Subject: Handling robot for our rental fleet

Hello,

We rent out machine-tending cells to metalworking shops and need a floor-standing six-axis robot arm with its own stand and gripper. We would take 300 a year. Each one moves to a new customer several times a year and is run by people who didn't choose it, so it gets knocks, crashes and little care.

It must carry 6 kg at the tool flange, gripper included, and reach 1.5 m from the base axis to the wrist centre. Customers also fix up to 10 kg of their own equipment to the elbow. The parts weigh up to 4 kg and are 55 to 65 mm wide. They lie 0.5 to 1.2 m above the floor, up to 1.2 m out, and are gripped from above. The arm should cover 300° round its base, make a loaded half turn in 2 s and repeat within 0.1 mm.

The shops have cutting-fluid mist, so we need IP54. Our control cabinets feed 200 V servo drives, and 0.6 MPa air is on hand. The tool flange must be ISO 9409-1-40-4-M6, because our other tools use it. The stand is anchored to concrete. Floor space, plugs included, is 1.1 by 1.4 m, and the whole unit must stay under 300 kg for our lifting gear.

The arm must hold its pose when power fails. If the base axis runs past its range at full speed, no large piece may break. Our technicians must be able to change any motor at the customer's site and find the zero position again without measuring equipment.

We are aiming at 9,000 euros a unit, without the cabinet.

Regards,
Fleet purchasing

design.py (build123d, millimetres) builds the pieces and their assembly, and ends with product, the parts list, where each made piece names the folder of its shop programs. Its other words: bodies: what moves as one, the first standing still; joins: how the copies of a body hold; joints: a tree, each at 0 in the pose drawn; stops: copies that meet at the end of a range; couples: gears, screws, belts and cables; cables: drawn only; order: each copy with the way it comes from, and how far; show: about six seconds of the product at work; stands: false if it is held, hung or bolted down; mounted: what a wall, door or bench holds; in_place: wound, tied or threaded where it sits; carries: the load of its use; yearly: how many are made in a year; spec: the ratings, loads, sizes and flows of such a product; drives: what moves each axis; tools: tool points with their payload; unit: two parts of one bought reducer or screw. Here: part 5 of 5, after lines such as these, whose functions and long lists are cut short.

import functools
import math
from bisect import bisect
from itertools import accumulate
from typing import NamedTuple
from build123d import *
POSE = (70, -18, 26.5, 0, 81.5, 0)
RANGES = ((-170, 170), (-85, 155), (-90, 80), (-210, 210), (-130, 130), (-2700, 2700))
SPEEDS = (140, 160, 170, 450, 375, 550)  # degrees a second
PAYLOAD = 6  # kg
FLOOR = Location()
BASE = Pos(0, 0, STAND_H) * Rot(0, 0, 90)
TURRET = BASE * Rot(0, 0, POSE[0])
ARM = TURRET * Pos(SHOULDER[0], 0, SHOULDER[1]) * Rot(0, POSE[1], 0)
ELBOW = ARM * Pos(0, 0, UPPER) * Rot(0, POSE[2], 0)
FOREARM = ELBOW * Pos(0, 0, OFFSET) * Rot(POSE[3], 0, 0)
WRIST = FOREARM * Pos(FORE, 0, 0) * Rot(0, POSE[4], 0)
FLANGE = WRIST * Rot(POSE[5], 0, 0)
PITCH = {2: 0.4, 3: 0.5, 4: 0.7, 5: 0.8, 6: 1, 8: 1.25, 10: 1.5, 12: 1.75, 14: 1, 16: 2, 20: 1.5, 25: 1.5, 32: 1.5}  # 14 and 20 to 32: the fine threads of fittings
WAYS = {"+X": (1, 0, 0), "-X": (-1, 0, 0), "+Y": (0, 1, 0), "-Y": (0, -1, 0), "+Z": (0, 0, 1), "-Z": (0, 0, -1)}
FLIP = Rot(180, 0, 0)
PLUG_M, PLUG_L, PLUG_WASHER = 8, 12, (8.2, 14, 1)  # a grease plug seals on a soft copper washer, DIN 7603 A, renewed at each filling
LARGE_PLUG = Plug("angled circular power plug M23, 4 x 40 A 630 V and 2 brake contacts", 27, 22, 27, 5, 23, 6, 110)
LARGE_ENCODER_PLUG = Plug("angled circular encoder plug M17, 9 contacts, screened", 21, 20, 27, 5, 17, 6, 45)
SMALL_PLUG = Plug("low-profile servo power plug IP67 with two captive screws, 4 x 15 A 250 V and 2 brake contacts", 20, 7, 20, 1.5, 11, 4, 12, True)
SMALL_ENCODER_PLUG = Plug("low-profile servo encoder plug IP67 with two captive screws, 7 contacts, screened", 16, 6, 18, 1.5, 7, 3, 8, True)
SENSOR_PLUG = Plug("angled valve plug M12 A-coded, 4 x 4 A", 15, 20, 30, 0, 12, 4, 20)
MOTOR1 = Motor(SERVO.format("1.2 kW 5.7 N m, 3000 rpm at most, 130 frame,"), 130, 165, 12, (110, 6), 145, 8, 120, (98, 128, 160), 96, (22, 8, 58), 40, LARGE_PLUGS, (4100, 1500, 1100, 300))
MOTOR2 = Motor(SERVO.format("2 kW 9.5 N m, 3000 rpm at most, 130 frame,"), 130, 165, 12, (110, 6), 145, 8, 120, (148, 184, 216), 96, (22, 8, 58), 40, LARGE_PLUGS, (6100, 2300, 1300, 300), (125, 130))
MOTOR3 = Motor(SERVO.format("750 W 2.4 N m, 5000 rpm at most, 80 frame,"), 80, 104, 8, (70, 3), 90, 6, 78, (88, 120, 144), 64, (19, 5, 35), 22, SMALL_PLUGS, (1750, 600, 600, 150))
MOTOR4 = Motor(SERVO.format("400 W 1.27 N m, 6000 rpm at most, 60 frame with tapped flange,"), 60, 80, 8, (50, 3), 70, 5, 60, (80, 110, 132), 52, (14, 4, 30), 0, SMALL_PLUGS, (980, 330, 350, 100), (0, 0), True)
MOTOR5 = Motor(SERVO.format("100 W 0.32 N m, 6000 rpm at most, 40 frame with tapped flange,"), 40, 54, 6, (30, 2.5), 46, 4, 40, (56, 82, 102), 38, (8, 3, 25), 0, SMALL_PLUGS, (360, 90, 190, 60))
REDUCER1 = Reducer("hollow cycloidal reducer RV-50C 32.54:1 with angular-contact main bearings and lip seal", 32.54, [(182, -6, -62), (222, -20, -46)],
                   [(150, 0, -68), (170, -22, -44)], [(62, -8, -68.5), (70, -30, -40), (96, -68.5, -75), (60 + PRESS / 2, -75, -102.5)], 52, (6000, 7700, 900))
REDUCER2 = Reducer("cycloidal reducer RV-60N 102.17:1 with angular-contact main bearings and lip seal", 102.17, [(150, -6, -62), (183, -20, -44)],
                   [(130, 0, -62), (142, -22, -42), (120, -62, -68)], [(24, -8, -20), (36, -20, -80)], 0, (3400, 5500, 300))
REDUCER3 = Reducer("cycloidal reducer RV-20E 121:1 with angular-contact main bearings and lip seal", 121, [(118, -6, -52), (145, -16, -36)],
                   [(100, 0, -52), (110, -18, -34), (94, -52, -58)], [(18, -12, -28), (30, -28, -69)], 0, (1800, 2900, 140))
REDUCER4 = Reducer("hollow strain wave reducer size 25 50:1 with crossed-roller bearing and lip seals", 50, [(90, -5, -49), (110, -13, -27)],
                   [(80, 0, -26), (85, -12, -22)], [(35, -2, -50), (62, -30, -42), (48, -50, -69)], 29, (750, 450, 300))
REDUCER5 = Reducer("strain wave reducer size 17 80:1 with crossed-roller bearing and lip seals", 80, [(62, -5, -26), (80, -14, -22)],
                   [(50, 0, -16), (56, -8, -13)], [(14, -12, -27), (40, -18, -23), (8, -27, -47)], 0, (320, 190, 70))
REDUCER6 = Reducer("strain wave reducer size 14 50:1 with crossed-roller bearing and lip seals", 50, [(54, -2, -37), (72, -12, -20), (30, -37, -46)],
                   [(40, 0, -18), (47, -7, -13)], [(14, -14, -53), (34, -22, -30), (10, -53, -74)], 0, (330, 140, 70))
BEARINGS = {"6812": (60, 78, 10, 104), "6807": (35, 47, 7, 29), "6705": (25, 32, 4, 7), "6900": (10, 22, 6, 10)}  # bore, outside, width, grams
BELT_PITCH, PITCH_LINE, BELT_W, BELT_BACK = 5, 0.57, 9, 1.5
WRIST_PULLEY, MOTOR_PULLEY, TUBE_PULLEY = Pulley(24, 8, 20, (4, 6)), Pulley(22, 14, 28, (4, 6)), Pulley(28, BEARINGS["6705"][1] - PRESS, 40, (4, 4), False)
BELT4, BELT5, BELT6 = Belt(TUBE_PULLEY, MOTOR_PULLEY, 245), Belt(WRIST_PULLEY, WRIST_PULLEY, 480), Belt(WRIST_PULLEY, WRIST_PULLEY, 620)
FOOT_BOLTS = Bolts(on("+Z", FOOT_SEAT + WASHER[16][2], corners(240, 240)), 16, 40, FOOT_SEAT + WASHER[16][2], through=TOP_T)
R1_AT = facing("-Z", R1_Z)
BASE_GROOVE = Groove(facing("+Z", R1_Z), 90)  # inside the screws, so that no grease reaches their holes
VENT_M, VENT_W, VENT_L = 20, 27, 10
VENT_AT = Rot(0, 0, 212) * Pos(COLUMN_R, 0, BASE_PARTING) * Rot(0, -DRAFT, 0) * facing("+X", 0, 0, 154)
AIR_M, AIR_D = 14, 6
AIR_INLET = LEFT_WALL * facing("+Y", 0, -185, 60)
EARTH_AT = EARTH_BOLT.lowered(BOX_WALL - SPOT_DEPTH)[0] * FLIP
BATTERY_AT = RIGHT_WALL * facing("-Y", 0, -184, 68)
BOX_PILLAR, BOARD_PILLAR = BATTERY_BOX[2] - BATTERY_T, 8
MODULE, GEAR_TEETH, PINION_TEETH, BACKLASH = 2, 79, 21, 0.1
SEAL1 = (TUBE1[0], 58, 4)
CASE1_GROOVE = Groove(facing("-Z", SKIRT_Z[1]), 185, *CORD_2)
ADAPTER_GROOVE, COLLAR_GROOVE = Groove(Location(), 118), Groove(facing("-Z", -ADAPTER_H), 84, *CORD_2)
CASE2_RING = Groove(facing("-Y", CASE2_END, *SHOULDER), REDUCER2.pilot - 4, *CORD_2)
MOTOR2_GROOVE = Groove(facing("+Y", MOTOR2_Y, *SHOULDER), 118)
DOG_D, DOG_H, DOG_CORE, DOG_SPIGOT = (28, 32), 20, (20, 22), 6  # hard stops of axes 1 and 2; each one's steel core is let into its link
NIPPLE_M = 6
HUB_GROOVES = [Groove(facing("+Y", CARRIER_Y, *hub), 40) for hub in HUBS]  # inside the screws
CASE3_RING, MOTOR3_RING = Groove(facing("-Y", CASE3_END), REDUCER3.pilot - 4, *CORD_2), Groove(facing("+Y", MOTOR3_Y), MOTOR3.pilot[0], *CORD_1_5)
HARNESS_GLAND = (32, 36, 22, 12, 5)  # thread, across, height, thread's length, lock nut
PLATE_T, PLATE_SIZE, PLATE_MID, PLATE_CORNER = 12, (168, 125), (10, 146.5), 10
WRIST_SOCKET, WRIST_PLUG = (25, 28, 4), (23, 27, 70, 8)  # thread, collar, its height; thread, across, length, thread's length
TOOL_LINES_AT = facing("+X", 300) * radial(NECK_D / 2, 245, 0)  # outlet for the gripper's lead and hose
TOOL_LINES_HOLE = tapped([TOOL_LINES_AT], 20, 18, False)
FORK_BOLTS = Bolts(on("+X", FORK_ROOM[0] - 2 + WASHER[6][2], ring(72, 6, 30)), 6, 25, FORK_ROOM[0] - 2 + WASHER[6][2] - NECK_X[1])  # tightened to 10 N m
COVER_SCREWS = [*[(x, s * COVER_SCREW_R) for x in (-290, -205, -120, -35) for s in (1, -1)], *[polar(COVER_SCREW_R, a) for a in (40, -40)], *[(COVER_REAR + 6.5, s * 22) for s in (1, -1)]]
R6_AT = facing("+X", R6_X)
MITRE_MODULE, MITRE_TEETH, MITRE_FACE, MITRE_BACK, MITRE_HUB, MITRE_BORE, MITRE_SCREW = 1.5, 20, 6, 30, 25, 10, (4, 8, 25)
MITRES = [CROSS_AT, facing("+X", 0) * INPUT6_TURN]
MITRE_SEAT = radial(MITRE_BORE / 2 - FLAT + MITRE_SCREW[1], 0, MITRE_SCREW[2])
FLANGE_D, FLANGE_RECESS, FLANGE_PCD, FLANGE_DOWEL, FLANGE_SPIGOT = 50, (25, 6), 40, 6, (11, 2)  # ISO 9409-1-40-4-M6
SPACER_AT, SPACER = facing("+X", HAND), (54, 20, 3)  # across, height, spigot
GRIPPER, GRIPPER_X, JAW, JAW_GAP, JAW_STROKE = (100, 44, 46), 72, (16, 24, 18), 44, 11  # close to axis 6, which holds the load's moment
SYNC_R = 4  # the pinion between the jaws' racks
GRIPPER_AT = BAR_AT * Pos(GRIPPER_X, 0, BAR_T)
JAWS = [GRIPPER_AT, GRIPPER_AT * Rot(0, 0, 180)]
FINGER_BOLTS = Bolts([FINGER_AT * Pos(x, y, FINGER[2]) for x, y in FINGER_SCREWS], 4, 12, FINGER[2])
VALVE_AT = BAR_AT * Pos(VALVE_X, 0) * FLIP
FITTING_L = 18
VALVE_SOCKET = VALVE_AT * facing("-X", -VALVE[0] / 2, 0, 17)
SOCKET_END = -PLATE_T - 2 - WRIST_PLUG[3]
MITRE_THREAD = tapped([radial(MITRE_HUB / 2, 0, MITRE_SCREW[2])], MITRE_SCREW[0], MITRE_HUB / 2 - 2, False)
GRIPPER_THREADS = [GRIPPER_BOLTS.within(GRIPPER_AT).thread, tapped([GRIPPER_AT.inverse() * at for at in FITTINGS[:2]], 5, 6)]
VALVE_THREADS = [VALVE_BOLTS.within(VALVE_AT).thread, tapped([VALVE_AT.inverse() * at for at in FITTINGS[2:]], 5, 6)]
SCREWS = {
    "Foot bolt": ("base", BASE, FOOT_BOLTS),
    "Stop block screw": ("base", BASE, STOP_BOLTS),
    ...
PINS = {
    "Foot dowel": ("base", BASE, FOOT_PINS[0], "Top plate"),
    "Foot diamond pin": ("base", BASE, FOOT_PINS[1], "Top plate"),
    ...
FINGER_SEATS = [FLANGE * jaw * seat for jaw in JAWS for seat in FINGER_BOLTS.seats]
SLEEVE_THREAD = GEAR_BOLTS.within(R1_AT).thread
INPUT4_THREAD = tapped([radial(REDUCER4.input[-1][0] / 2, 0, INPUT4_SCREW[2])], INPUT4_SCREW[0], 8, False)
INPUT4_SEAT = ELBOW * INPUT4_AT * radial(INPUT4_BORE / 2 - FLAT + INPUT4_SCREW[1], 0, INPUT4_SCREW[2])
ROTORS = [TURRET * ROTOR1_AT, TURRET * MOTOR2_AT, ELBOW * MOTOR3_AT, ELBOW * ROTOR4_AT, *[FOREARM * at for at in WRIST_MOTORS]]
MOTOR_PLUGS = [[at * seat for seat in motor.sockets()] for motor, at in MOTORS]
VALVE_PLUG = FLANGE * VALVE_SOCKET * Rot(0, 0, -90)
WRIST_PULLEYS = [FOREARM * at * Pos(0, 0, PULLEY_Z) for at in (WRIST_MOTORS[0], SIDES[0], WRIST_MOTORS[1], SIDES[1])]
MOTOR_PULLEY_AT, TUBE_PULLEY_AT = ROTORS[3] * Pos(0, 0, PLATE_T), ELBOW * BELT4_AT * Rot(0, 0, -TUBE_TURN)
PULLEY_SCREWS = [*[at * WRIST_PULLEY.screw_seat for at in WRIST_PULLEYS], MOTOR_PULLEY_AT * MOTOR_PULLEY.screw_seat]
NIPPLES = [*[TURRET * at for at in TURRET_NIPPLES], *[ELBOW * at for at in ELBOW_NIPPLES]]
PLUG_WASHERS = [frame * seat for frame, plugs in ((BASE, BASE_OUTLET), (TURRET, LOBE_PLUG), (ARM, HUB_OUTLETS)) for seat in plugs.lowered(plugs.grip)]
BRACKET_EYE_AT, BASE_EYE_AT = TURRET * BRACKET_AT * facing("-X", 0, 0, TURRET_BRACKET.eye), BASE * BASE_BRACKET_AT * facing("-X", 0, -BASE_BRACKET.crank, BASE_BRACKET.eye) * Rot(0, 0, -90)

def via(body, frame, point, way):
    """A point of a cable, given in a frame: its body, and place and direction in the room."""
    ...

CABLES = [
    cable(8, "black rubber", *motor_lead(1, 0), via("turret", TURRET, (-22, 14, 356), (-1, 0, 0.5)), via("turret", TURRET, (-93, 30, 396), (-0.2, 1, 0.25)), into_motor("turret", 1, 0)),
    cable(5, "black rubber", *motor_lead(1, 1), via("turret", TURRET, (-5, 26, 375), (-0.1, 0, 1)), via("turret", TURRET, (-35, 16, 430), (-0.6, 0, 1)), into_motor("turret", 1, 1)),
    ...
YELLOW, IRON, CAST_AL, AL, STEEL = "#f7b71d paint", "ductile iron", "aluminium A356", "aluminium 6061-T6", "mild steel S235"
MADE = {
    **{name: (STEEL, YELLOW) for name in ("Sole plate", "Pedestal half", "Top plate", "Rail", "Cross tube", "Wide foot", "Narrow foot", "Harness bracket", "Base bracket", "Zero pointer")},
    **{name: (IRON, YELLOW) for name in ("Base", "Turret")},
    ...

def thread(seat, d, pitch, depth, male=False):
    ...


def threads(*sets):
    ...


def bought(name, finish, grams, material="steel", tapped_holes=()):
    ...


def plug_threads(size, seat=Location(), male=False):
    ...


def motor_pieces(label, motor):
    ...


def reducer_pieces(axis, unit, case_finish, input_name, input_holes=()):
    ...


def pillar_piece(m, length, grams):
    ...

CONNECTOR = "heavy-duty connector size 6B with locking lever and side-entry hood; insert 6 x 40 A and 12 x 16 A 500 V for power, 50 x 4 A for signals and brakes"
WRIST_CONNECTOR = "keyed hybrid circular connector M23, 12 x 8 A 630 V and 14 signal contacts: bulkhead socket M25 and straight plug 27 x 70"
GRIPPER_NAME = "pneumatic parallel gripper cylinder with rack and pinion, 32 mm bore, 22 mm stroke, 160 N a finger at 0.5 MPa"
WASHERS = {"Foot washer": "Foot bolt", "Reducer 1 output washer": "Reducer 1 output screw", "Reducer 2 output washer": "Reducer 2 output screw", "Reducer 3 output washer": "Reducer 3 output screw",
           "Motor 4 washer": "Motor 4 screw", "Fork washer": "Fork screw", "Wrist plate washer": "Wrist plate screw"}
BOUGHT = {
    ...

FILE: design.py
    **{name: {"bought": f"ORING {groove.ring}x{groove.cord}"} for name, groove in (("Base O-ring", BASE_GROOVE), ("Motor O-ring", MOTOR2_GROOVE), ("Hub O-ring", HUB_GROOVES[0]),
       ("Reducer 1 O-ring", CASE1_GROOVE), ("Adapter O-ring", COLLAR_GROOVE), ("Reducer 2 O-ring", CASE2_RING), ("Reducer 3 O-ring", CASE3_RING), ("Motor 3 O-ring", MOTOR3_RING))},
    **{f"Bearing {name} {part} ring": bought(f"sealed ball bearing {name}-2RS {d} x {outside} x {width}", "steel", round(grams * share))
       for name, (d, outside, width, grams) in BEARINGS.items() for part, share in (("inner", 0.35), ("outer", 0.65))},
    **motor_pieces("Motor 1", MOTOR1), **motor_pieces("Motor 2", MOTOR2), **motor_pieces("Motor 3", MOTOR3), **motor_pieces("Motor 4", MOTOR4), **motor_pieces("Wrist motor", MOTOR5),
    **reducer_pieces(1, REDUCER1, "blackened steel", "input", [SLEEVE_THREAD]), **reducer_pieces(2, REDUCER2, "blackened steel", "input gear"), **reducer_pieces(3, REDUCER3, "blackened steel", "input gear"),
    **reducer_pieces(4, REDUCER4, "blackened steel", "input", [INPUT4_THREAD]), **reducer_pieces(5, REDUCER5, "steel", "input"), **reducer_pieces(6, REDUCER6, YELLOW, "input"),
    **{f"Belt {axis}": bought(f"timing belt HTD {size.length}-5M-{BELT_W}", "black rubber", round(size.length * 0.036), "rubber CR") for axis, size in ((4, BELT4), (5, BELT5), (6, BELT6))},
    **{name: bought(f"timing pulley HTD {size.teeth}-5M-{BELT_W} {'with' if size.cheeks else 'without'} cheeks, finished bore {size.bore:.0f} with set screw thread", metal, grams, metal, threads(size.hole))
       for name, size, metal, grams in (("Wrist pulley", WRIST_PULLEY, "aluminium", 42), ("Motor pulley", MOTOR_PULLEY, "aluminium", 36), ("Tube pulley", TUBE_PULLEY, "steel", 78))},
    "Mitre gear": bought(f"hardened ground mitre gear, module {MITRE_MODULE}, {MITRE_TEETH} teeth, bore {MITRE_BORE}", "steel", 60, tapped_holes=threads(MITRE_THREAD)),
    "Shim pack": bought("bearing spacer ring 10 x 13.5, chosen in steps of 0.05 from about 3 thick", "steel", 1.5),
    "Long key": bought(f"parallel key DIN 6885 A 6 x 6 x {MOTOR1.key}", "steel", 11), "Short key": bought(f"parallel key DIN 6885 A 6 x 6 x {MOTOR3.key}", "steel", 6),
    "Earth lock washer": bought("serrated lock washer DIN 6798 A 6.4", "zinc steel", 0.3), "Earth lug": bought("ring terminal lug M6, 4 mm2", "tin", 2, "copper"), "Earth nut": {"bought": "ISO4032 M6"},
    "Earth bar": bought("brass earth bar, 7 ways for 4 mm2, for an M6 stud", "brass", 60, "brass"),
    "Tool line gland": bought("cable gland M20 x 1.5 with a two-hole insert", "black plastic", 7, "PA6", [thread(Location(), TOOL_LINES_HOLE.d, PITCH[TOOL_LINES_HOLE.d], 8, True)]),
    "End washer": bought("shaft end washer 6.6 x 30 x 3", "blackened steel", 16),
    "Lip seal": bought("radial shaft seal {} x {} x {} NBR".format(*SEAL1), "black rubber", 6, "rubber NBR"),
    **{name: bought(f"stop bumper {d} x {DOG_H}, polyurethane on a hardened {core} mm steel core with spigot", finish, grams)
       for name, d, core, finish, grams in zip(("Turret dog", "Arm dog"), DOG_D, DOG_CORE, ("black plastic", "#e8b02a plastic"), (42, 58))},
    "Buffer bush": bought("flanged steel spacer bush 9 x 16 x 20", "blackened steel", 26), "Lead bush": bought("slit cable bush 4 bore, 10 hole", "black rubber", 2, "rubber NBR"),
    "Hose clip": bought("P-clip for 6 mm hose, M4", "black plastic", 1, "PA6"),
    "Hub saddle": bought("cable tie saddle M4 with its tie, for a 22 mm bundle", "black plastic", 3, "PA6"), "Line saddle": bought("cable tie saddle M4 with its tie, for a 12 mm bundle", "black plastic", 2, "PA6"),
    "Wrist socket": bought(WRIST_CONNECTOR, "nickel", 50, "zinc", [thread(Location(), WRIST_SOCKET[0], PITCH[WRIST_SOCKET[0]], PLATE_T, True), thread(Pos(0, 0, SOCKET_END + WRIST_PLUG[3]), WRIST_PLUG[0], 1, WRIST_PLUG[3], True)]),
    "Wrist plug": bought(WRIST_CONNECTOR, "nickel", 110, "zinc", [thread(Location(FLIP), WRIST_PLUG[0], 1, WRIST_PLUG[3])]),
    "Grommet": bought("slit cable grommet 22 bore, 32 hole, 3 wall", "black rubber", 5, "rubber NBR"),
    "Axis 1 grommet": bought("split multi-hole sealing grommet with key rib for a 42 hole, pierced for 15 lines", "black rubber", 17, "rubber NBR"),
    "Neck grommet": bought("split multi-hole clamping insert for a 56 bore, pierced for 4 lines", "black rubber", 34, "rubber NBR"),
    "Axis 1 edge bush": bought("push-in edge bush for 42 tube, with rounded mouth", "black plastic", 3, "PA6"), "Axis 4 edge bush": bought("push-in edge bush for 22 tube, with rounded mouth", "black plastic", 1, "PA6"),
    "Harness gland": bought("split cable gland M32 x 1.5 with a multi-hole insert", "black plastic", 35, "PA6", [thread(Location(), HARNESS_GLAND[0], PITCH[HARNESS_GLAND[0]], HARNESS_GLAND[3], True)]),
    "Gland nut": bought("split gland lock nut M32 x 1.5", "black plastic", 4, "PA6", [thread(Pos(0, 0, HARNESS_GLAND[4]), HARNESS_GLAND[0], PITCH[HARNESS_GLAND[0]], HARNESS_GLAND[4])]),
    "Grease nipple": bought("grease nipple DIN 71412 A M6", "zinc steel", 3, tapped_holes=[thread(Location(), NIPPLE_M, PITCH[NIPPLE_M], 5.5, True)]),
    "Plug washer": bought(f"copper sealing washer DIN 7603 A {PLUG_M} x {PLUG_WASHER[1]} x {PLUG_WASHER[2]}", "copper", 0.9, "copper"),
    "Vent": bought("screw-in breather vent M20 x 1.5, 27 square", "#3a2a18 plastic", 5, "PA6", [thread(Location(), VENT_M, PITCH[VENT_M], VENT_L, True)]),
    "Connector housing": bought(CONNECTOR, "#b9bdc0 paint", 140, "aluminium"), "Connector hood": bought(CONNECTOR, "#c9cdd0 paint", 220, "aluminium"),
    **{name: bought(size.name, finish, size.grams, material, plug_threads(size, male=True)) for name, size, finish, material in (
        ("Large plug", LARGE_PLUG, "nickel", "zinc"), ("Large encoder plug", LARGE_ENCODER_PLUG, "black plastic", "PA6"), ("Small plug", SMALL_PLUG, "black plastic", "PA6"),
        ("Small encoder plug", SMALL_ENCODER_PLUG, "black plastic", "PA6"), ("Valve plug", SENSOR_PLUG, "black plastic", "PA6"))},
    "Air union": bought("push-in bulkhead union M14 x 1 for 6 mm hose", "nickel", 25, "brass", [thread(Location(), AIR_M, PITCH[AIR_M], FITTING_L, True)]),
    "Air fitting": bought("push-in fitting M5 for 6 mm hose", "white plastic", 5, "brass", [thread(Location(), 5, PITCH[5], 5, True)]),
    "Non-return valve": bought("pilot-operated non-return valve M5 with vent button, for 6 mm hose and 4 mm pilot hose", "aluminium", 15, "aluminium", [thread(Location(), 5, PITCH[5], 5, True)]),
    "Air branch": bought("push-in Y fitting M5 for 6 mm and 4 mm hose", "white plastic", 6, "PA6", [thread(Location(), 5, PITCH[5], 5, True)]),
    "Board pillar": pillar_piece(3, BOARD_PILLAR, 2), "Box pillar": pillar_piece(4, BOX_PILLAR, 22),
    "Gripper body": bought(GRIPPER_NAME, "#45484c paint", 500, "aluminium", threads(*GRIPPER_THREADS)),
    "Gripper jaw": bought(GRIPPER_NAME, "blackened steel", 100, tapped_holes=threads(FINGER_BOLTS.thread)), "Gripper pinion": bought(GRIPPER_NAME, "steel", 2),

    "Valve": bought("5/2 solenoid valve 24 V 2.5 W on its sub-base", "#202224 plastic", 160, "aluminium", [*threads(*VALVE_THREADS), *plug_threads(SENSOR_PLUG, VALVE_AT.inverse() * VALVE_SOCKET)]),
}
COUNTS = {**{name: len(SCREWS[WASHERS.get(name, name)][2].seats) for name in [*SCREWS, *WASHERS]}, **{name: len(pins.seats) for name, (_, _, pins, _) in PINS.items()}}


def copies(*names):
    """A name with its number is that copy; one without is all the screws or washers of that name, or the only copy."""
    return [copy for name in names for copy in ([name] if name.rpartition("-")[2].isdigit() else [f"{name}-{k + 1}" for k in range(COUNTS.get(name, 1))])]


def some(name, first, last):
    return [f"{name}-{k}" for k in range(first, last + 1)]


def plugs_of(*axes):
    return [f"{'Large' if axis < 3 else 'Small'} {kind}-{axis if axis < 3 else axis - 2}" for axis in axes for kind in ("plug", "encoder plug")]


def housing_of(label, k=1):
    return [f"{label} {part}-{k}" for part in ("stator", "brake", "encoder")]


MEMBERS = {
    "base": ["Base"],
    "turret": ["Turret", "Reducer 1 case", "Bearing 6812 outer ring-1", "Lip seal", "Motor adapter", *some("Motor O-ring", 1, 2), *housing_of("Motor 1"), *housing_of("Motor 2"), "Turret dog", "Reducer 1 O-ring", "Adapter O-ring", "Reducer 2 O-ring", "Zero pointer",
               "Harness bracket", "Grommet-1", "Axis 1 grommet-2", *some("Grease nipple", 1, 3), "Plug washer-2", "Reducer 2 case", *plugs_of(1, 2)],
    "upper arm": ["Upper arm", "Reducer 2 output", "Reducer 3 output", *some("Hub O-ring", 1, 2), *some("Hub cover", 1, 2), *some("Grommet", 2, 3), "Arm dog", "Elbow buffer",
                  *some("Buffer bush", 1, 2), *some("Hose clip", 1, 3), *some("Hub saddle", 1, 2), *some("Plug washer", 3, 4), "Earth lock washer-2", "Earth lug-2", "Reducer 2 output washer", "Reducer 3 output washer"],
    "elbow": ["Elbow housing", "Reducer 3 case", "Reducer 4 case", *housing_of("Motor 3"), *housing_of("Motor 4"), *plugs_of(3, 4), "Elbow cap", *some("Air union", 2, 3), "Grease nipple-4",
              "Access cover", "Harness gland", "Gland nut", "Drive tube guard",
              "Elbow motor plate", "Bearing 6807 outer ring", "Motor 4 washer", "Belt 4", "Rear cover", "Reducer 3 O-ring", "Motor 3 O-ring", "Wrist socket", "Wrist plug"],
    "forearm": ["Neck", "Tool line gland", "Reducer 4 output", "Axis 4 cable tube", "Fork", "Fork lid", *some("Wrist motor plate", 1, 2), "Wrist plate washer", *housing_of("Wrist motor"), *housing_of("Wrist motor", 2), *plugs_of(5, 6),
                "Axis 4 edge bush", "Bearing 6705 inner ring", "Neck grommet", "Fork washer", *some("Line saddle", 1, 2),
                "Belt 5", "Belt 6", *some("Side gasket", 1, 2), *some("Side cover", 1, 2), "Reducer 5 case", "Bearing 6812 outer ring-2", "Bearing retainer"],
    "wrist": ["Wrist housing", "Reducer 5 output", "Trunnion", "Bearing 6812 inner ring-2", *some("Bearing 6900 outer ring", 1, 2), "Reducer 6 case"],
    "flange": ["Tool flange", "Reducer 6 output", "Flange dowel", "Tool spacer", "Gripper bar", "Gripper body", "Valve", "Valve plug", "Line saddle-3", *some("Air fitting", 1, 3), "Non-return valve", "Air branch"],
    "jaw 1": ["Gripper jaw-1", "Finger-1", "Finger pad-1", *some("Finger screw", 1, 2)],
    "jaw 2": ["Gripper jaw-2", "Finger-2", "Finger pad-2", *some("Finger screw", 3, 4)],
    "gripper pinion": ["Gripper pinion"],
    "rotor 1": ["Motor 1 rotor", "Long key-1", "Pinion", "End washer"],
    "centre gear": ["Centre gear", "Reducer 1 input", "Bearing 6812 inner ring-1"],
    "rotor 2": ["Motor 2 rotor", "Long key-2", "Reducer 2 input gear"],
    "rotor 3": ["Motor 3 rotor", "Short key", "Reducer 3 input gear"],
    "rotor 4": ["Motor 4 rotor", "Motor pulley", "Pulley set screw-5"],
    "drive tube": ["Drive tube", "Reducer 4 input", "Drive tube set screw", "Bearing 6807 inner ring", "Tube pulley", "Tube pulley set screw", "Bearing 6705 outer ring"],
    "rotor 5": ["Wrist motor rotor-1", "Wrist pulley-1", "Pulley set screw-1"],
    "input 5": ["Reducer 5 input", "Wrist pulley-2", "Pulley set screw-2"],
    "rotor 6": ["Wrist motor rotor-2", "Wrist pulley-3", "Pulley set screw-3"],
    "cross shaft": ["Cross shaft", "Mitre gear-1", "Mitre set screw-1", "Shim pack-1", "Shim pack-3", *some("Bearing 6900 inner ring", 1, 2), "Wrist pulley-4", "Pulley set screw-4"],
    "input 6": ["Reducer 6 input", "Mitre gear-2", "Mitre set screw-2", "Shim pack-2"],
}


def towards(frame, way):
    return [round(v, 6) for v in via("", frame, (0, 0, 0), WAYS[way])[2]]


def hinge(name, parent, child, frame, way="+Z", **more):
    return {"name": name, "type": "hinge", "on": parent, "moves": child, "at": [round(v, 4) for v in frame.position], "axis": towards(frame, way), **more}


def put(frame, way, travel, *names):
    return {"put": copies(*names), "from": towards(frame, way), "travel": travel}


def fasten(name, first=1, last=None):
    """A set of screws, each driven along its own axis."""
    _, frame, bolts = SCREWS[name]
    return put(frame * bolts.seats[first - 1], "+Z", bolts.length + bolts.sunk + 2, *some(name, first, last or len(bolts.seats)))


def pin(name):
    _, frame, pins, _ = PINS[name]
    return put(frame * pins.seats[0], "+Z", pins.length, name)


def group(name, *steps):
    return {"group": name, "steps": list(steps)}


def start(*names):
    return {"put": copies(*names)}


def bring(frame, way, travel, name):
    return {"put": [f"@{name}"], "from": towards(frame, way), "travel": travel}


def foot_steps(k):
    """A foot bolt and its washer come in sideways, under the turret."""
    x, y, _ = (BASE * FOOT_BOLTS.seats[k]).position
    return [{"put": [f"{name}-{k + 1}"], "path": [[0, 0, FOOT_BOLTS.length + 5], [round(x), round(y), 0]]} for name in ("Foot washer", "Foot bolt")]


def rings(name, k=1):
    return [f"Bearing {name} inner ring-{k}", f"Bearing {name} outer ring-{k}"]


def plug_step(axis):
    return put(MOTOR_PLUGS[axis - 1][0], "+Z", 10, *plugs_of(axis))


def motor_group(axis, label, k, *steps):
    """Motor 4 gets its plugs later, through the elbow's window."""
    return group(f"motor {axis}", start(*housing_of(label, k), f"{label} rotor-{k}"), *([] if axis == 4 else [plug_step(axis)]), *steps)


def moves(frame, *steps):
    """A path of straight moves, each (way, length) in the frame."""
    return [[length * v for v in towards(frame, way)] for way, length in steps]


def fork_washer_step(k):
    """A washer comes in along axis 4, through the front window."""
    _, y, z = FORK_BOLTS.seats[k].position
    return {"put": [f"Fork washer-{k + 1}"], "path": [*moves(FOREARM, ("+X", 20)), [-y * a - z * b for a, b in zip(towards(FOREARM, "+Y"), towards(FOREARM, "+Z"))], *moves(FOREARM, ("+X", 400))]}


def wrist_motor_steps(k):
    """Motor 5 (k = 1) or 6 (k = 2) on its plate, with its pulley, and the pulley that it drives."""
    at, mine, driven = ROTORS[3 + k], 2 * k - 1, 2 * k
    return [motor_group(4 + k, "Wrist motor", k, put(at, "+Z", 30, f"Wrist motor plate-{k}"), fasten("Wrist motor screw", 2 * k - 1, 2 * k), put(at, "+Z", 30, f"Wrist pulley-{mine}"),
                        put(PULLEY_SCREWS[mine - 1], "+Z", 10, f"Pulley set screw-{mine}")),
            bring(at, "+Z", 115, f"motor {4 + k}"), put(at, "+Z", 10, *some("Wrist plate washer", 4 * k - 3, 4 * k)), fasten("Wrist plate screw", 4 * k - 3, 4 * k),
            put(at, "+Z", 30, f"Wrist pulley-{driven}"), put(PULLEY_SCREWS[driven - 1], "+Z", 10, f"Pulley set screw-{driven}"), {"put": [f"Belt {4 + k}-1"], "in_place": "wound"}]


def side_cover_steps(k):
    count = len(COVER_SCREWS)
    return [put(ROTORS[3 + k], "+Z", 30, f"Side gasket-{k}"), put(ROTORS[3 + k], "+Z", 30, f"Side cover-{k}"), fasten("Side cover screw", count * (k - 1) + 1, count * k)]


LINKS = ("base", "turret", "upper arm", "elbow", "forearm", "wrist", "flange")
AXES = ((TURRET, "+Z"), (ARM, "+Y"), (ELBOW, "+Y"), (FOREARM, "+X"), (WRIST, "+Y"), (FLANGE, "+X"))
TORQUES = ((490, 1225), (600, 1500), (167, 412), (39, 98), (17, 43), (7, 23))  # N m, rated and peak: the lesser of reducer and motor
MOTOR_LABELS = (("Motor 1", 1), ("Motor 2", 1), ("Motor 3", 1), ("Motor 4", 1), ("Wrist motor", 1), ("Wrist motor", 2))
ARM_GRAMS, STAND_GRAMS, GRIPPER_GRAMS = 150000, 104000, 1500

product = {
    "name": "Six-axis industrial robot arm, 6 kg, on its stand",
    "yearly": 300,
    "pieces": {**{name: {"folder": name.lower().replace(" ", "_"), "material": material, "finish": finish} for name, (material, finish) in MADE.items()}, **BOUGHT},
    "bodies": {body: copies(*names, *[name for name, (owner, *_) in {**SCREWS, **PINS}.items() if owner == body]) for body, names in MEMBERS.items()},
    "joins": [
        # MAG fillet welds
        *[[f"Pedestal half-{k}", other, "weld"] for k in (1, 2) for other in ("Sole plate-1", "Top plate-1", "Rail-1", "Rail-2")], ["Pedestal half-1", "Pedestal half-2", "weld"],
        *[[f"Rail-{k}", other, "weld"] for k in (1, 2) for other in ("Sole plate-1", "Cross tube-1", f"Wide foot-{k}", *some("Narrow foot", 2 * k - 1, 2 * k))],
        ["Flange dowel-1", "Gripper bar-1", "press"],
        *[[copy, f"{host}-1", "press"] for name, (_, _, _, host) in PINS.items() for copy in copies(name)],
        # retaining compound; contact cement under the pads
        ["Axis 1 cable tube-1", "Base-1", "glue"], ["Axis 4 cable tube-1", "Neck-1", "glue"], *[[f"Finger pad-{k}", f"Finger-{k}", "glue"] for k in (1, 2)],
        ["Lip seal-1", "Turret-1", "press"], ["Lead bush-1", "Base-1", "press"], *[[f"Axis {axis} edge bush-1", f"Axis {axis} cable tube-1", "press"] for axis in (1, 4)],
        ["Axis 1 grommet-1", "Base bracket-1", "press"], ["Axis 1 grommet-2", "Turret-1", "press"], ["Neck grommet-1", "Neck-1", "press"],
        # of each steadying bearing one ring is pressed, and the other slides; the cross shaft's two are pressed by both rings
        ["Bearing 6812 inner ring-1", "Reducer 1 input-1", "press"], ["Bearing 6812 inner ring-2", "Trunnion-1", "press"],
        ["Bearing 6807 inner ring-1", "Drive tube-1", "press"], ["Bearing 6705 outer ring-1", "Tube pulley-1", "press"],
        *[[f"Bearing 6900 {part} ring-{k}", seat, "press"] for k in (1, 2) for part, seat in (("outer", "Trunnion-1"), ("inner", "Cross shaft-1"))],
    ],
    # The ranges are the bare robot's. On this stand the controller also keeps the arm off the stand's feet, and the gripper bar off the turret.
    # With this bar, whose valve stands on its far end, it holds axis 5 within 90 degrees wherever axis 6 turns that end toward the fork.
    "joints": [
        *[hinge(f"axis {k + 1}", LINKS[k], LINKS[k + 1], *AXES[k], range=[end - POSE[k] for end in RANGES[k]]) for k in range(6)],
        *[hinge(f"motor {k + 1}", parent, f"rotor {k + 1}", ROTORS[k]) for k, parent in enumerate(("turret", "turret", "elbow", "elbow", "forearm", "forearm"))],
        hinge("centre gear", "turret", "centre gear", TURRET * R1_AT), hinge("drive tube", "elbow", "drive tube", TUBE_PULLEY_AT), hinge("input 5", "forearm", "input 5", WRIST_PULLEYS[1]),
        hinge("cross shaft", "wrist", "cross shaft", WRIST_PULLEYS[3]), hinge("input 6", "wrist", "input 6", WRIST * R6_AT), hinge("gripper pinion", "flange", "gripper pinion", FLANGE * GRIPPER_AT),
        *[{"name": name, "type": "slide", "on": "flange", "moves": f"jaw {k + 1}", "at": list((FLANGE * JAWS[k]).position), "axis": towards(FLANGE * JAWS[k], "-X"), "range": [0, JAW_STROKE]}
          for k, name in enumerate(("grip", "grip 2"))],
    ],
    "stops": [{"joint": name, "at": at, "between": [f"Gripper jaw-{k + 1}", "Gripper body-1"]} for k, name in enumerate(("grip", "grip 2")) for at in (0, JAW_STROKE)],
    "couples": [
        {"follows": "centre gear", "drive": "axis 1", "ratio": -REDUCER1.ratio, "between": ["Reducer 1 input-1", "Reducer 1 output-1"], "unit": True},
        {"follows": "motor 1", "drive": "centre gear", "ratio": -GEAR_TEETH / PINION_TEETH, "between": ["Pinion-1", "Centre gear-1"]},
        {"follows": "motor 2", "drive": "axis 2", "ratio": -REDUCER2.ratio, "between": ["Reducer 2 input gear-1", "Reducer 2 output-1"], "unit": True},
        {"follows": "motor 3", "drive": "axis 3", "ratio": REDUCER3.ratio, "between": ["Reducer 3 input gear-1", "Reducer 3 output-1"], "unit": True},
        {"follows": "drive tube", "drive": "axis 4", "ratio": REDUCER4.ratio, "between": ["Reducer 4 input-1", "Reducer 4 output-1"], "unit": True},
        {"follows": "motor 4", "drive": "drive tube", "between": ["Motor pulley-1", "Tube pulley-1"], "belt": "Belt 4-1"},
        {"follows": "input 5", "drive": "axis 5", "ratio": -REDUCER5.ratio, "between": ["Reducer 5 input-1", "Reducer 5 output-1"], "unit": True},
        {"follows": "motor 5", "drive": "input 5", "between": ["Wrist pulley-1", "Wrist pulley-2"], "belt": "Belt 5-1"},
        {"follows": "input 6", "drive": "axis 6", "ratio": -REDUCER6.ratio, "between": ["Reducer 6 input-1", "Reducer 6 output-1"], "unit": True},
        {"follows": "cross shaft", "drive": "input 6", "ratio": -1, "between": ["Mitre gear-1", "Mitre gear-2"]},
        {"follows": "motor 6", "drive": "cross shaft", "between": ["Wrist pulley-3", "Wrist pulley-4"], "belt": "Belt 6-1"},
        {"follows": "gripper pinion", "drive": "grip", "ratio": math.degrees(1 / SYNC_R), "between": ["Gripper pinion-1", "Gripper jaw-1"], "unit": True},
        {"follows": "grip 2", "drive": "gripper pinion", "ratio": math.radians(SYNC_R), "between": ["Gripper jaw-2", "Gripper pinion-1"], "unit": True},
    ],
    "drives": [
        *[{"joint": f"axis {k + 1}", "by": [f"{label} stator-{n}", f"{label} rotor-{n}"], "rated": TORQUES[k][0], "peak": TORQUES[k][1], "speed": SPEEDS[k], "brake": True, **({"with": "axis 5"} if k == 5 else {})}
          for k, (label, n) in enumerate(MOTOR_LABELS)],
        {"joint": "grip", "by": ["Gripper body-1", "Gripper jaw-1"], "rated": 320, "peak": 440, "speed": 80},
    ],
    "tools": [{"on": "Tool flange-1", "at": list((FLANGE * SPACER_AT).position), "payload_kg": PAYLOAD}],
    "cables": CABLES,
    # Axis 1's loop is laid from below before the column goes on the stand: with the axis at zero, each line goes into the grommets untwisted, at its two length marks
    "order": [
        start("Sole plate"), put(FLOOR, "-Y", 60, "Pedestal half-1"), put(FLOOR, "+Y", 60, "Pedestal half-2"), put(FLOOR, "+Z", 30, "Top plate"),
        put(FLOOR, "+X", 60, "Rail-1"), put(FLOOR, "-X", 60, "Rail-2"), put(FLOOR, "+Z", 170, "Cross tube"),
        put(FLOOR, "+X", 30, "Wide foot-1", *some("Narrow foot", 1, 2)), put(FLOOR, "-X", 30, "Wide foot-2", *some("Narrow foot", 3, 4)), pin("Foot dowel"), pin("Foot diamond pin"),

        group("reducer 1", start("Reducer 1 case", "Reducer 1 output", "Reducer 1 input"), put(TURRET, "+Z", 40, "Centre gear"), fasten("Centre gear screw"), put(TURRET, "+Z", 15, *rings("6812"))),
        group("turret", start("Turret"), put(TURRET, "-Z", 100, "Lip seal"), put(TURRET, "-Z", 30, "Reducer 1 O-ring"), pin("Reducer 1 case dowel"), bring(TURRET, "-Z", 100, "reducer 1"), fasten("Reducer 1 case screw"),
              put(TURRET, "-Z", 20, "Turret dog"), fasten("Turret dog screw")),
        group("column", start("Base"), put(BASE, "+Z", 50, "Axis 1 cable tube"), put(BASE, "+Z", 130, "Base O-ring"), pin("Reducer 1 output dowel"), put(BASE, "+Z", 60, "Stop block"), fasten("Stop block screw"),
              bring(BASE, "+Z", 130, "turret"), put(BASE, "-Z", 170, "Reducer 1 output washer", "Axis 1 edge bush"), fasten("Reducer 1 output screw"), put(BASE, "-Z", 170, "Base bracket"), fasten("Base bracket screw"),
              {"put": ["Axis 1 grommet-1"], "path": moves(BASE, ("+X", 15), ("-Z", 130))}),
        bring(BASE, "+Z", 40, "column"), *[step for k in range(4) for step in foot_steps(k)],
        put(TURRET, "+Z", 20, "Harness bracket"), fasten("Bracket screw"), put(BRACKET_EYE_AT, "+Z", 10, "Grommet-1"), put(TURRET, "+Z", 15, "Axis 1 grommet-2"),
        put(TURRET, "+Z", 10, "Adapter O-ring"), put(TURRET, "+Z", 30, "Motor adapter"), fasten("Adapter screw"), put(TURRET, "+Z", 10, "Motor O-ring-1"),
        motor_group(1, "Motor 1", 1, put(ROTORS[0], "+X", 10, "Long key-1"), put(ROTORS[0], "+Z", 60, "Pinion"), put(ROTORS[0], "+Z", 10, "End washer"), fasten("Pinion screw")),
        bring(TURRET, "+Z", 80, "motor 1"), fasten("Motor 1 screw"),

        put(TURRET, "-Y", 60, "Reducer 2 O-ring"), pin("Reducer 2 case dowel"), put(TURRET, "-Y", 70, "Reducer 2 case", "Reducer 2 output"), fasten("Reducer 2 case screw"), put(TURRET, "+Y", 30, "Motor O-ring-2"),
        motor_group(2, "Motor 2", 1, put(ROTORS[1], "+X", 10, "Long key-2"), put(ROTORS[1], "+Z", 60, "Reducer 2 input gear"), fasten("Input gear 2 screw")),
        bring(TURRET, "+Y", 120, "motor 2"), fasten("Motor 2 screw"),
        pin("Pointer dowel"), pin("Pointer diamond pin"), put(TURRET, "+Y", 110, "Zero pointer"), fasten("Pointer screw"),
        group("upper arm", start("Upper arm"), put(ARM, "+Y", 10, *some("Hub O-ring", 1, 2)), put(ARM, "+Y", 20, "Arm dog", "Elbow buffer"), fasten("Arm dog screw"),
              put(ARM, "+Y", 25, *some("Buffer bush", 1, 2)), fasten("Buffer screw"), put(ARM, "-Y", 10, *some("Hose clip", 1, 3)), fasten("Clip screw"),
              pin("Reducer 2 output dowel"), pin("Reducer 3 output dowel"), put(ARM, "-Y", 45, *some("Plug washer", 3, 4)), fasten("Hub grease plug"),
              put(ARM, "-Y", 45, *some("Hub saddle", 1, 2)), fasten("Hub saddle screw"),
              put(ARM, "-Y", 45, "Earth lock washer-2"), put(ARM, "-Y", 45, "Earth lug-2"), fasten("Arm earth screw")),
        bring(ARM, "-Y", 40, "upper arm"), put(ARM, "-Y", 45, "Reducer 2 output washer"), fasten("Reducer 2 output screw"),

        motor_group(3, "Motor 3", 1, put(ROTORS[2], "+X", 10, "Short key"), put(ROTORS[2], "+Z", 40, "Reducer 3 input gear"), fasten("Input gear 3 screw")),
        group("reducer 4", start("Reducer 4 case", "Reducer 4 output", "Reducer 4 input"), put(ELBOW, "-X", 30, "Drive tube"), put(INPUT4_SEAT, "+Z", 10, "Drive tube set screw"),
              put(ELBOW, "-X", 250, "Drive tube guard"), put(ELBOW, "-X", 30, *rings("6807"))),
        motor_group(4, "Motor 4", 1, put(ELBOW, "-X", 40, "Elbow motor plate"), put(ELBOW, "-X", 10, "Motor 4 washer"), fasten("Motor 4 screw"), put(ELBOW, "-X", 30, "Motor pulley"),
                    put(PULLEY_SCREWS[4], "+Z", 12, "Pulley set screw-5"), put(ELBOW, "-X", 25, "Wrist socket")),
        group("tube pulley", start("Tube pulley"), put(ELBOW, "-X", 10, *rings("6705"))),
        group("elbow", start("Elbow housing"), put(ELBOW, "-Y", 50, "Reducer 3 O-ring"), pin("Reducer 3 case dowel"), put(ELBOW, "-Y", 60, "Reducer 3 case", "Reducer 3 output"), fasten("Reducer 3 case screw"),
              put(ELBOW, "+Y", 140, "Motor 3 O-ring"), bring(ELBOW, "+Y", 220, "motor 3"), fasten("Motor 3 screw"), pin("Reducer 4 case dowel"), bring(ELBOW, "+X", 300, "reducer 4"), fasten("Reducer 4 case screw"),
              pin("Plate dowel"), pin("Plate diamond pin"), bring(ELBOW, "-X", 150, "motor 4"), fasten("Elbow plate screw"),
              bring(ELBOW, "-X", 30, "tube pulley"), put(TUBE_PULLEY_AT * TUBE_PULLEY.screw_seat, "+Z", 20, "Tube pulley set screw"), {"put": ["Belt 4-1"], "in_place": "wound"}),
        bring(ELBOW, "+Y", 40, "elbow"), put(ARM, "-Y", 45, "Reducer 3 output washer"), fasten("Reducer 3 output screw"),

        group("neck", start("Neck"), pin("Reducer 4 output dowel"), pin("Neck dowel"), put(FOREARM, "-X", 20, "Axis 4 cable tube"), put(FOREARM * TOOL_LINES_AT, "+Z", 10, "Tool line gland")),
        bring(FOREARM, "+X", 310, "neck"), fasten("Reducer 4 output screw"), put(FOREARM, "-X", 15, "Axis 4 edge bush"), put(FOREARM, "+X", 30, "Neck grommet"),
        put(FOREARM, "+X", 20, "Fork"), *map(fork_washer_step, range(COUNTS["Fork washer"])), fasten("Fork screw"), put(FOREARM, "+X", 180, "Fork lid"), fasten("Lid screw"),
        put(FOREARM, "-Z", 10, *some("Line saddle", 1, 2)), fasten("Fork saddle screw"), put(FOREARM, "+X", 120, "Wrist housing"), pin("Reducer 5 case dowel"), pin("Reducer 5 output dowel"),
        put(FOREARM, "+Y", 40, "Reducer 5 case", "Reducer 5 output", "Reducer 5 input"), fasten("Reducer 5 case screw"), fasten("Reducer 5 output screw"),
        # The first bearing goes on the bare shaft, to the depth of the press's sleeve, and into the trunnion by its outer ring; the second is pressed by both rings, with the shaft's end on the anvil.
        group("cross shaft", start("Cross shaft"), put(WRIST, "+Y", 30, *rings("6900"))),
        group("trunnion", start("Trunnion"), put(WRIST, "-Y", 40, *rings("6812", 2)), bring(WRIST, "+Y", 60, "cross shaft"), put(WRIST, "-Y", 40, *rings("6900", 2)), put(WRIST, "-Y", 30, "Shim pack-3"),
              put(WRIST, "+Y", 30, "Shim pack-1"), put(WRIST, "+Y", 30, "Mitre gear-1"), put(WRIST * MITRES[0] * MITRE_SEAT, "+Z", 10, "Mitre set screw-1")),
        bring(WRIST, "-Y", 60, "trunnion"), fasten("Trunnion screw"), put(WRIST, "-Y", 30, "Bearing retainer"), fasten("Retainer screw"),
        group("reducer 6", start("Reducer 6 case", "Reducer 6 output", "Reducer 6 input"), put(WRIST, "-X", 30, "Shim pack-2"), put(WRIST, "-X", 30, "Mitre gear-2"),
              put(WRIST * MITRES[1] * MITRE_SEAT, "+Z", 10, "Mitre set screw-2")),
        pin("Reducer 6 case dowel"), bring(WRIST, "+X", 70, "reducer 6"), fasten("Reducer 6 case screw"),
        group("flange", start("Tool flange"), pin("Reducer 6 output dowel")), bring(FLANGE, "+X", 10, "flange"), fasten("Flange screw"),
        *wrist_motor_steps(1), *wrist_motor_steps(2),

        fasten("Zeroing hole screw"), put(PLUG_WASHERS[1], "+Z", 10, "Plug washer-2"), fasten("Turret plug"), put(PLUG_WASHERS[0], "+Z", 10, "Plug washer-1"), fasten("Base grease plug"),
        *[put(at, "+Z", 10, f"Grease nipple-{k + 1}") for k, at in enumerate(NIPPLES)],
        put(ARM, "-Y", 10, *some("Hub cover", 1, 2)), fasten("Hub cover screw"), put(ARM, "-Y", 10, *some("Grommet", 2, 3)),
        put(ELBOW, "-X", 25, "Air union-3"), plug_step(4), {"put": ["Wrist plug-1"], "path": moves(ELBOW, ("+X", 40), ("-Y", 80))},
        group("access cover", start("Access cover"), put(ELBOW, "-Y", 20, "Harness gland", "Air union-2"), put(ELBOW, "+Y", 10, "Gland nut")), bring(ELBOW, "-Y", 20, "access cover"), fasten("Access cover screw"),
        put(ELBOW, "+Y", 20, "Elbow cap"), fasten("Cap screw"), put(ELBOW, "-X", 80, "Rear cover"), fasten("Rear cover screw"), *side_cover_steps(1), *side_cover_steps(2),
        put(BASE * VENT_AT, "+Z", 15, "Vent"), put(BASE * AIR_INLET, "+Z", 20, "Air union-1"), fasten("Earth screw"),
        *[{"put": [f"{name}-1"], "path": [*moves(BASE * EARTH_AT, ("+Z", 22)), *moves(BASE, ("-X", 110))]} for name in ("Earth lock washer", "Earth bar", "Earth lug", "Earth nut")],
        put(BASE * BATTERY_AT, "+Z", 10, *some("Board pillar", 1, 4), *some("Box pillar", 1, 2)), put(BASE * BATTERY_AT, "+Z", 20, "Lead bush"), put(BASE * BATTERY_AT, "+Z", 70, "Battery board"), fasten("Board screw"),
        put(BASE * BATTERY_AT, "+Z", 75, "Battery box"), fasten("Battery box screw"),
        put(BASE, "-X", 10, "Connector gasket"), put(BASE, "-X", 10, "Connector plate"), fasten("Connector plate screw"),
        put(BASE, "-X", 25, *some("Connector housing", 1, 2)), fasten("Socket screw"), put(BASE, "-X", 25, *some("Connector hood", 1, 2)),

        group("gripper", start("Gripper bar"), put(FLANGE, "-X", 20, "Flange dowel"), put(FLANGE, "+X", 20, "Gripper body", "Gripper pinion", *some("Gripper jaw", 1, 2)), fasten("Gripper screw"), put(FLANGE, "-X", 20, "Valve"), fasten("Valve screw"),
              *[step for k in (1, 2) for step in (put(FINGER_SEATS[2 * k - 1], "+Z", 10, f"Finger-{k}"), put(FINGER_SEATS[2 * k - 1], "-Z", 10, f"Finger pad-{k}"), put(FINGER_SEATS[2 * k - 1], "+Z", 15, *some("Finger screw", 2 * k - 1, 2 * k)))],
              put(FLANGE, "-Z", 10, *some("Air fitting", 1, 3), "Non-return valve", "Air branch"), put(VALVE_PLUG, "+Z", 10, "Valve plug"), put(FLANGE, "-X", 10, "Line saddle-3"), fasten("Bar saddle screw")),
        put(FLANGE, "+X", 20, "Tool spacer"), bring(FLANGE, "+X", 40, "gripper"), fasten("Bar screw"),
    ],
    "show": [
        {"move": {"axis 2": 48, "axis 3": -12, "axis 5": -36}, "seconds": 1.2},
        {"move": {"grip": JAW_STROKE}, "seconds": 0.3},
        {"move": {"axis 2": 5, "axis 3": -35, "axis 4": 90, "axis 5": -25, "axis 6": 90}, "seconds": 1},
        {"move": {"axis 1": -175, "axis 4": 0, "axis 6": 180}, "seconds": 1.8},
        {"move": {"axis 2": 62, "axis 3": -8, "axis 5": -54}, "seconds": 1},
        {"move": {"grip": 0}, "seconds": 0.3},
        {"move": {f"axis {k}": 0 for k in range(1, 7)}, "seconds": 1.8},
    ],
    "stands": False,
    "mounted": ["Sole plate-1"],
    "carries": [{"on": ["Elbow housing-1"], "newtons": 100}],  # the user's equipment on the two ribs
    # For IP54 the metal-to-metal covers, the wrist's gear room, the battery box's corners and the slit grommets get liquid gasket, which is not drawn
    "spec": {"grams": ARM_GRAMS + STAND_GRAMS + GRIPPER_GRAMS, "volts": 200, "ip": 54, "mates": [["Tool flange-1", f"PCD {FLANGE_PCD}"]]},
}
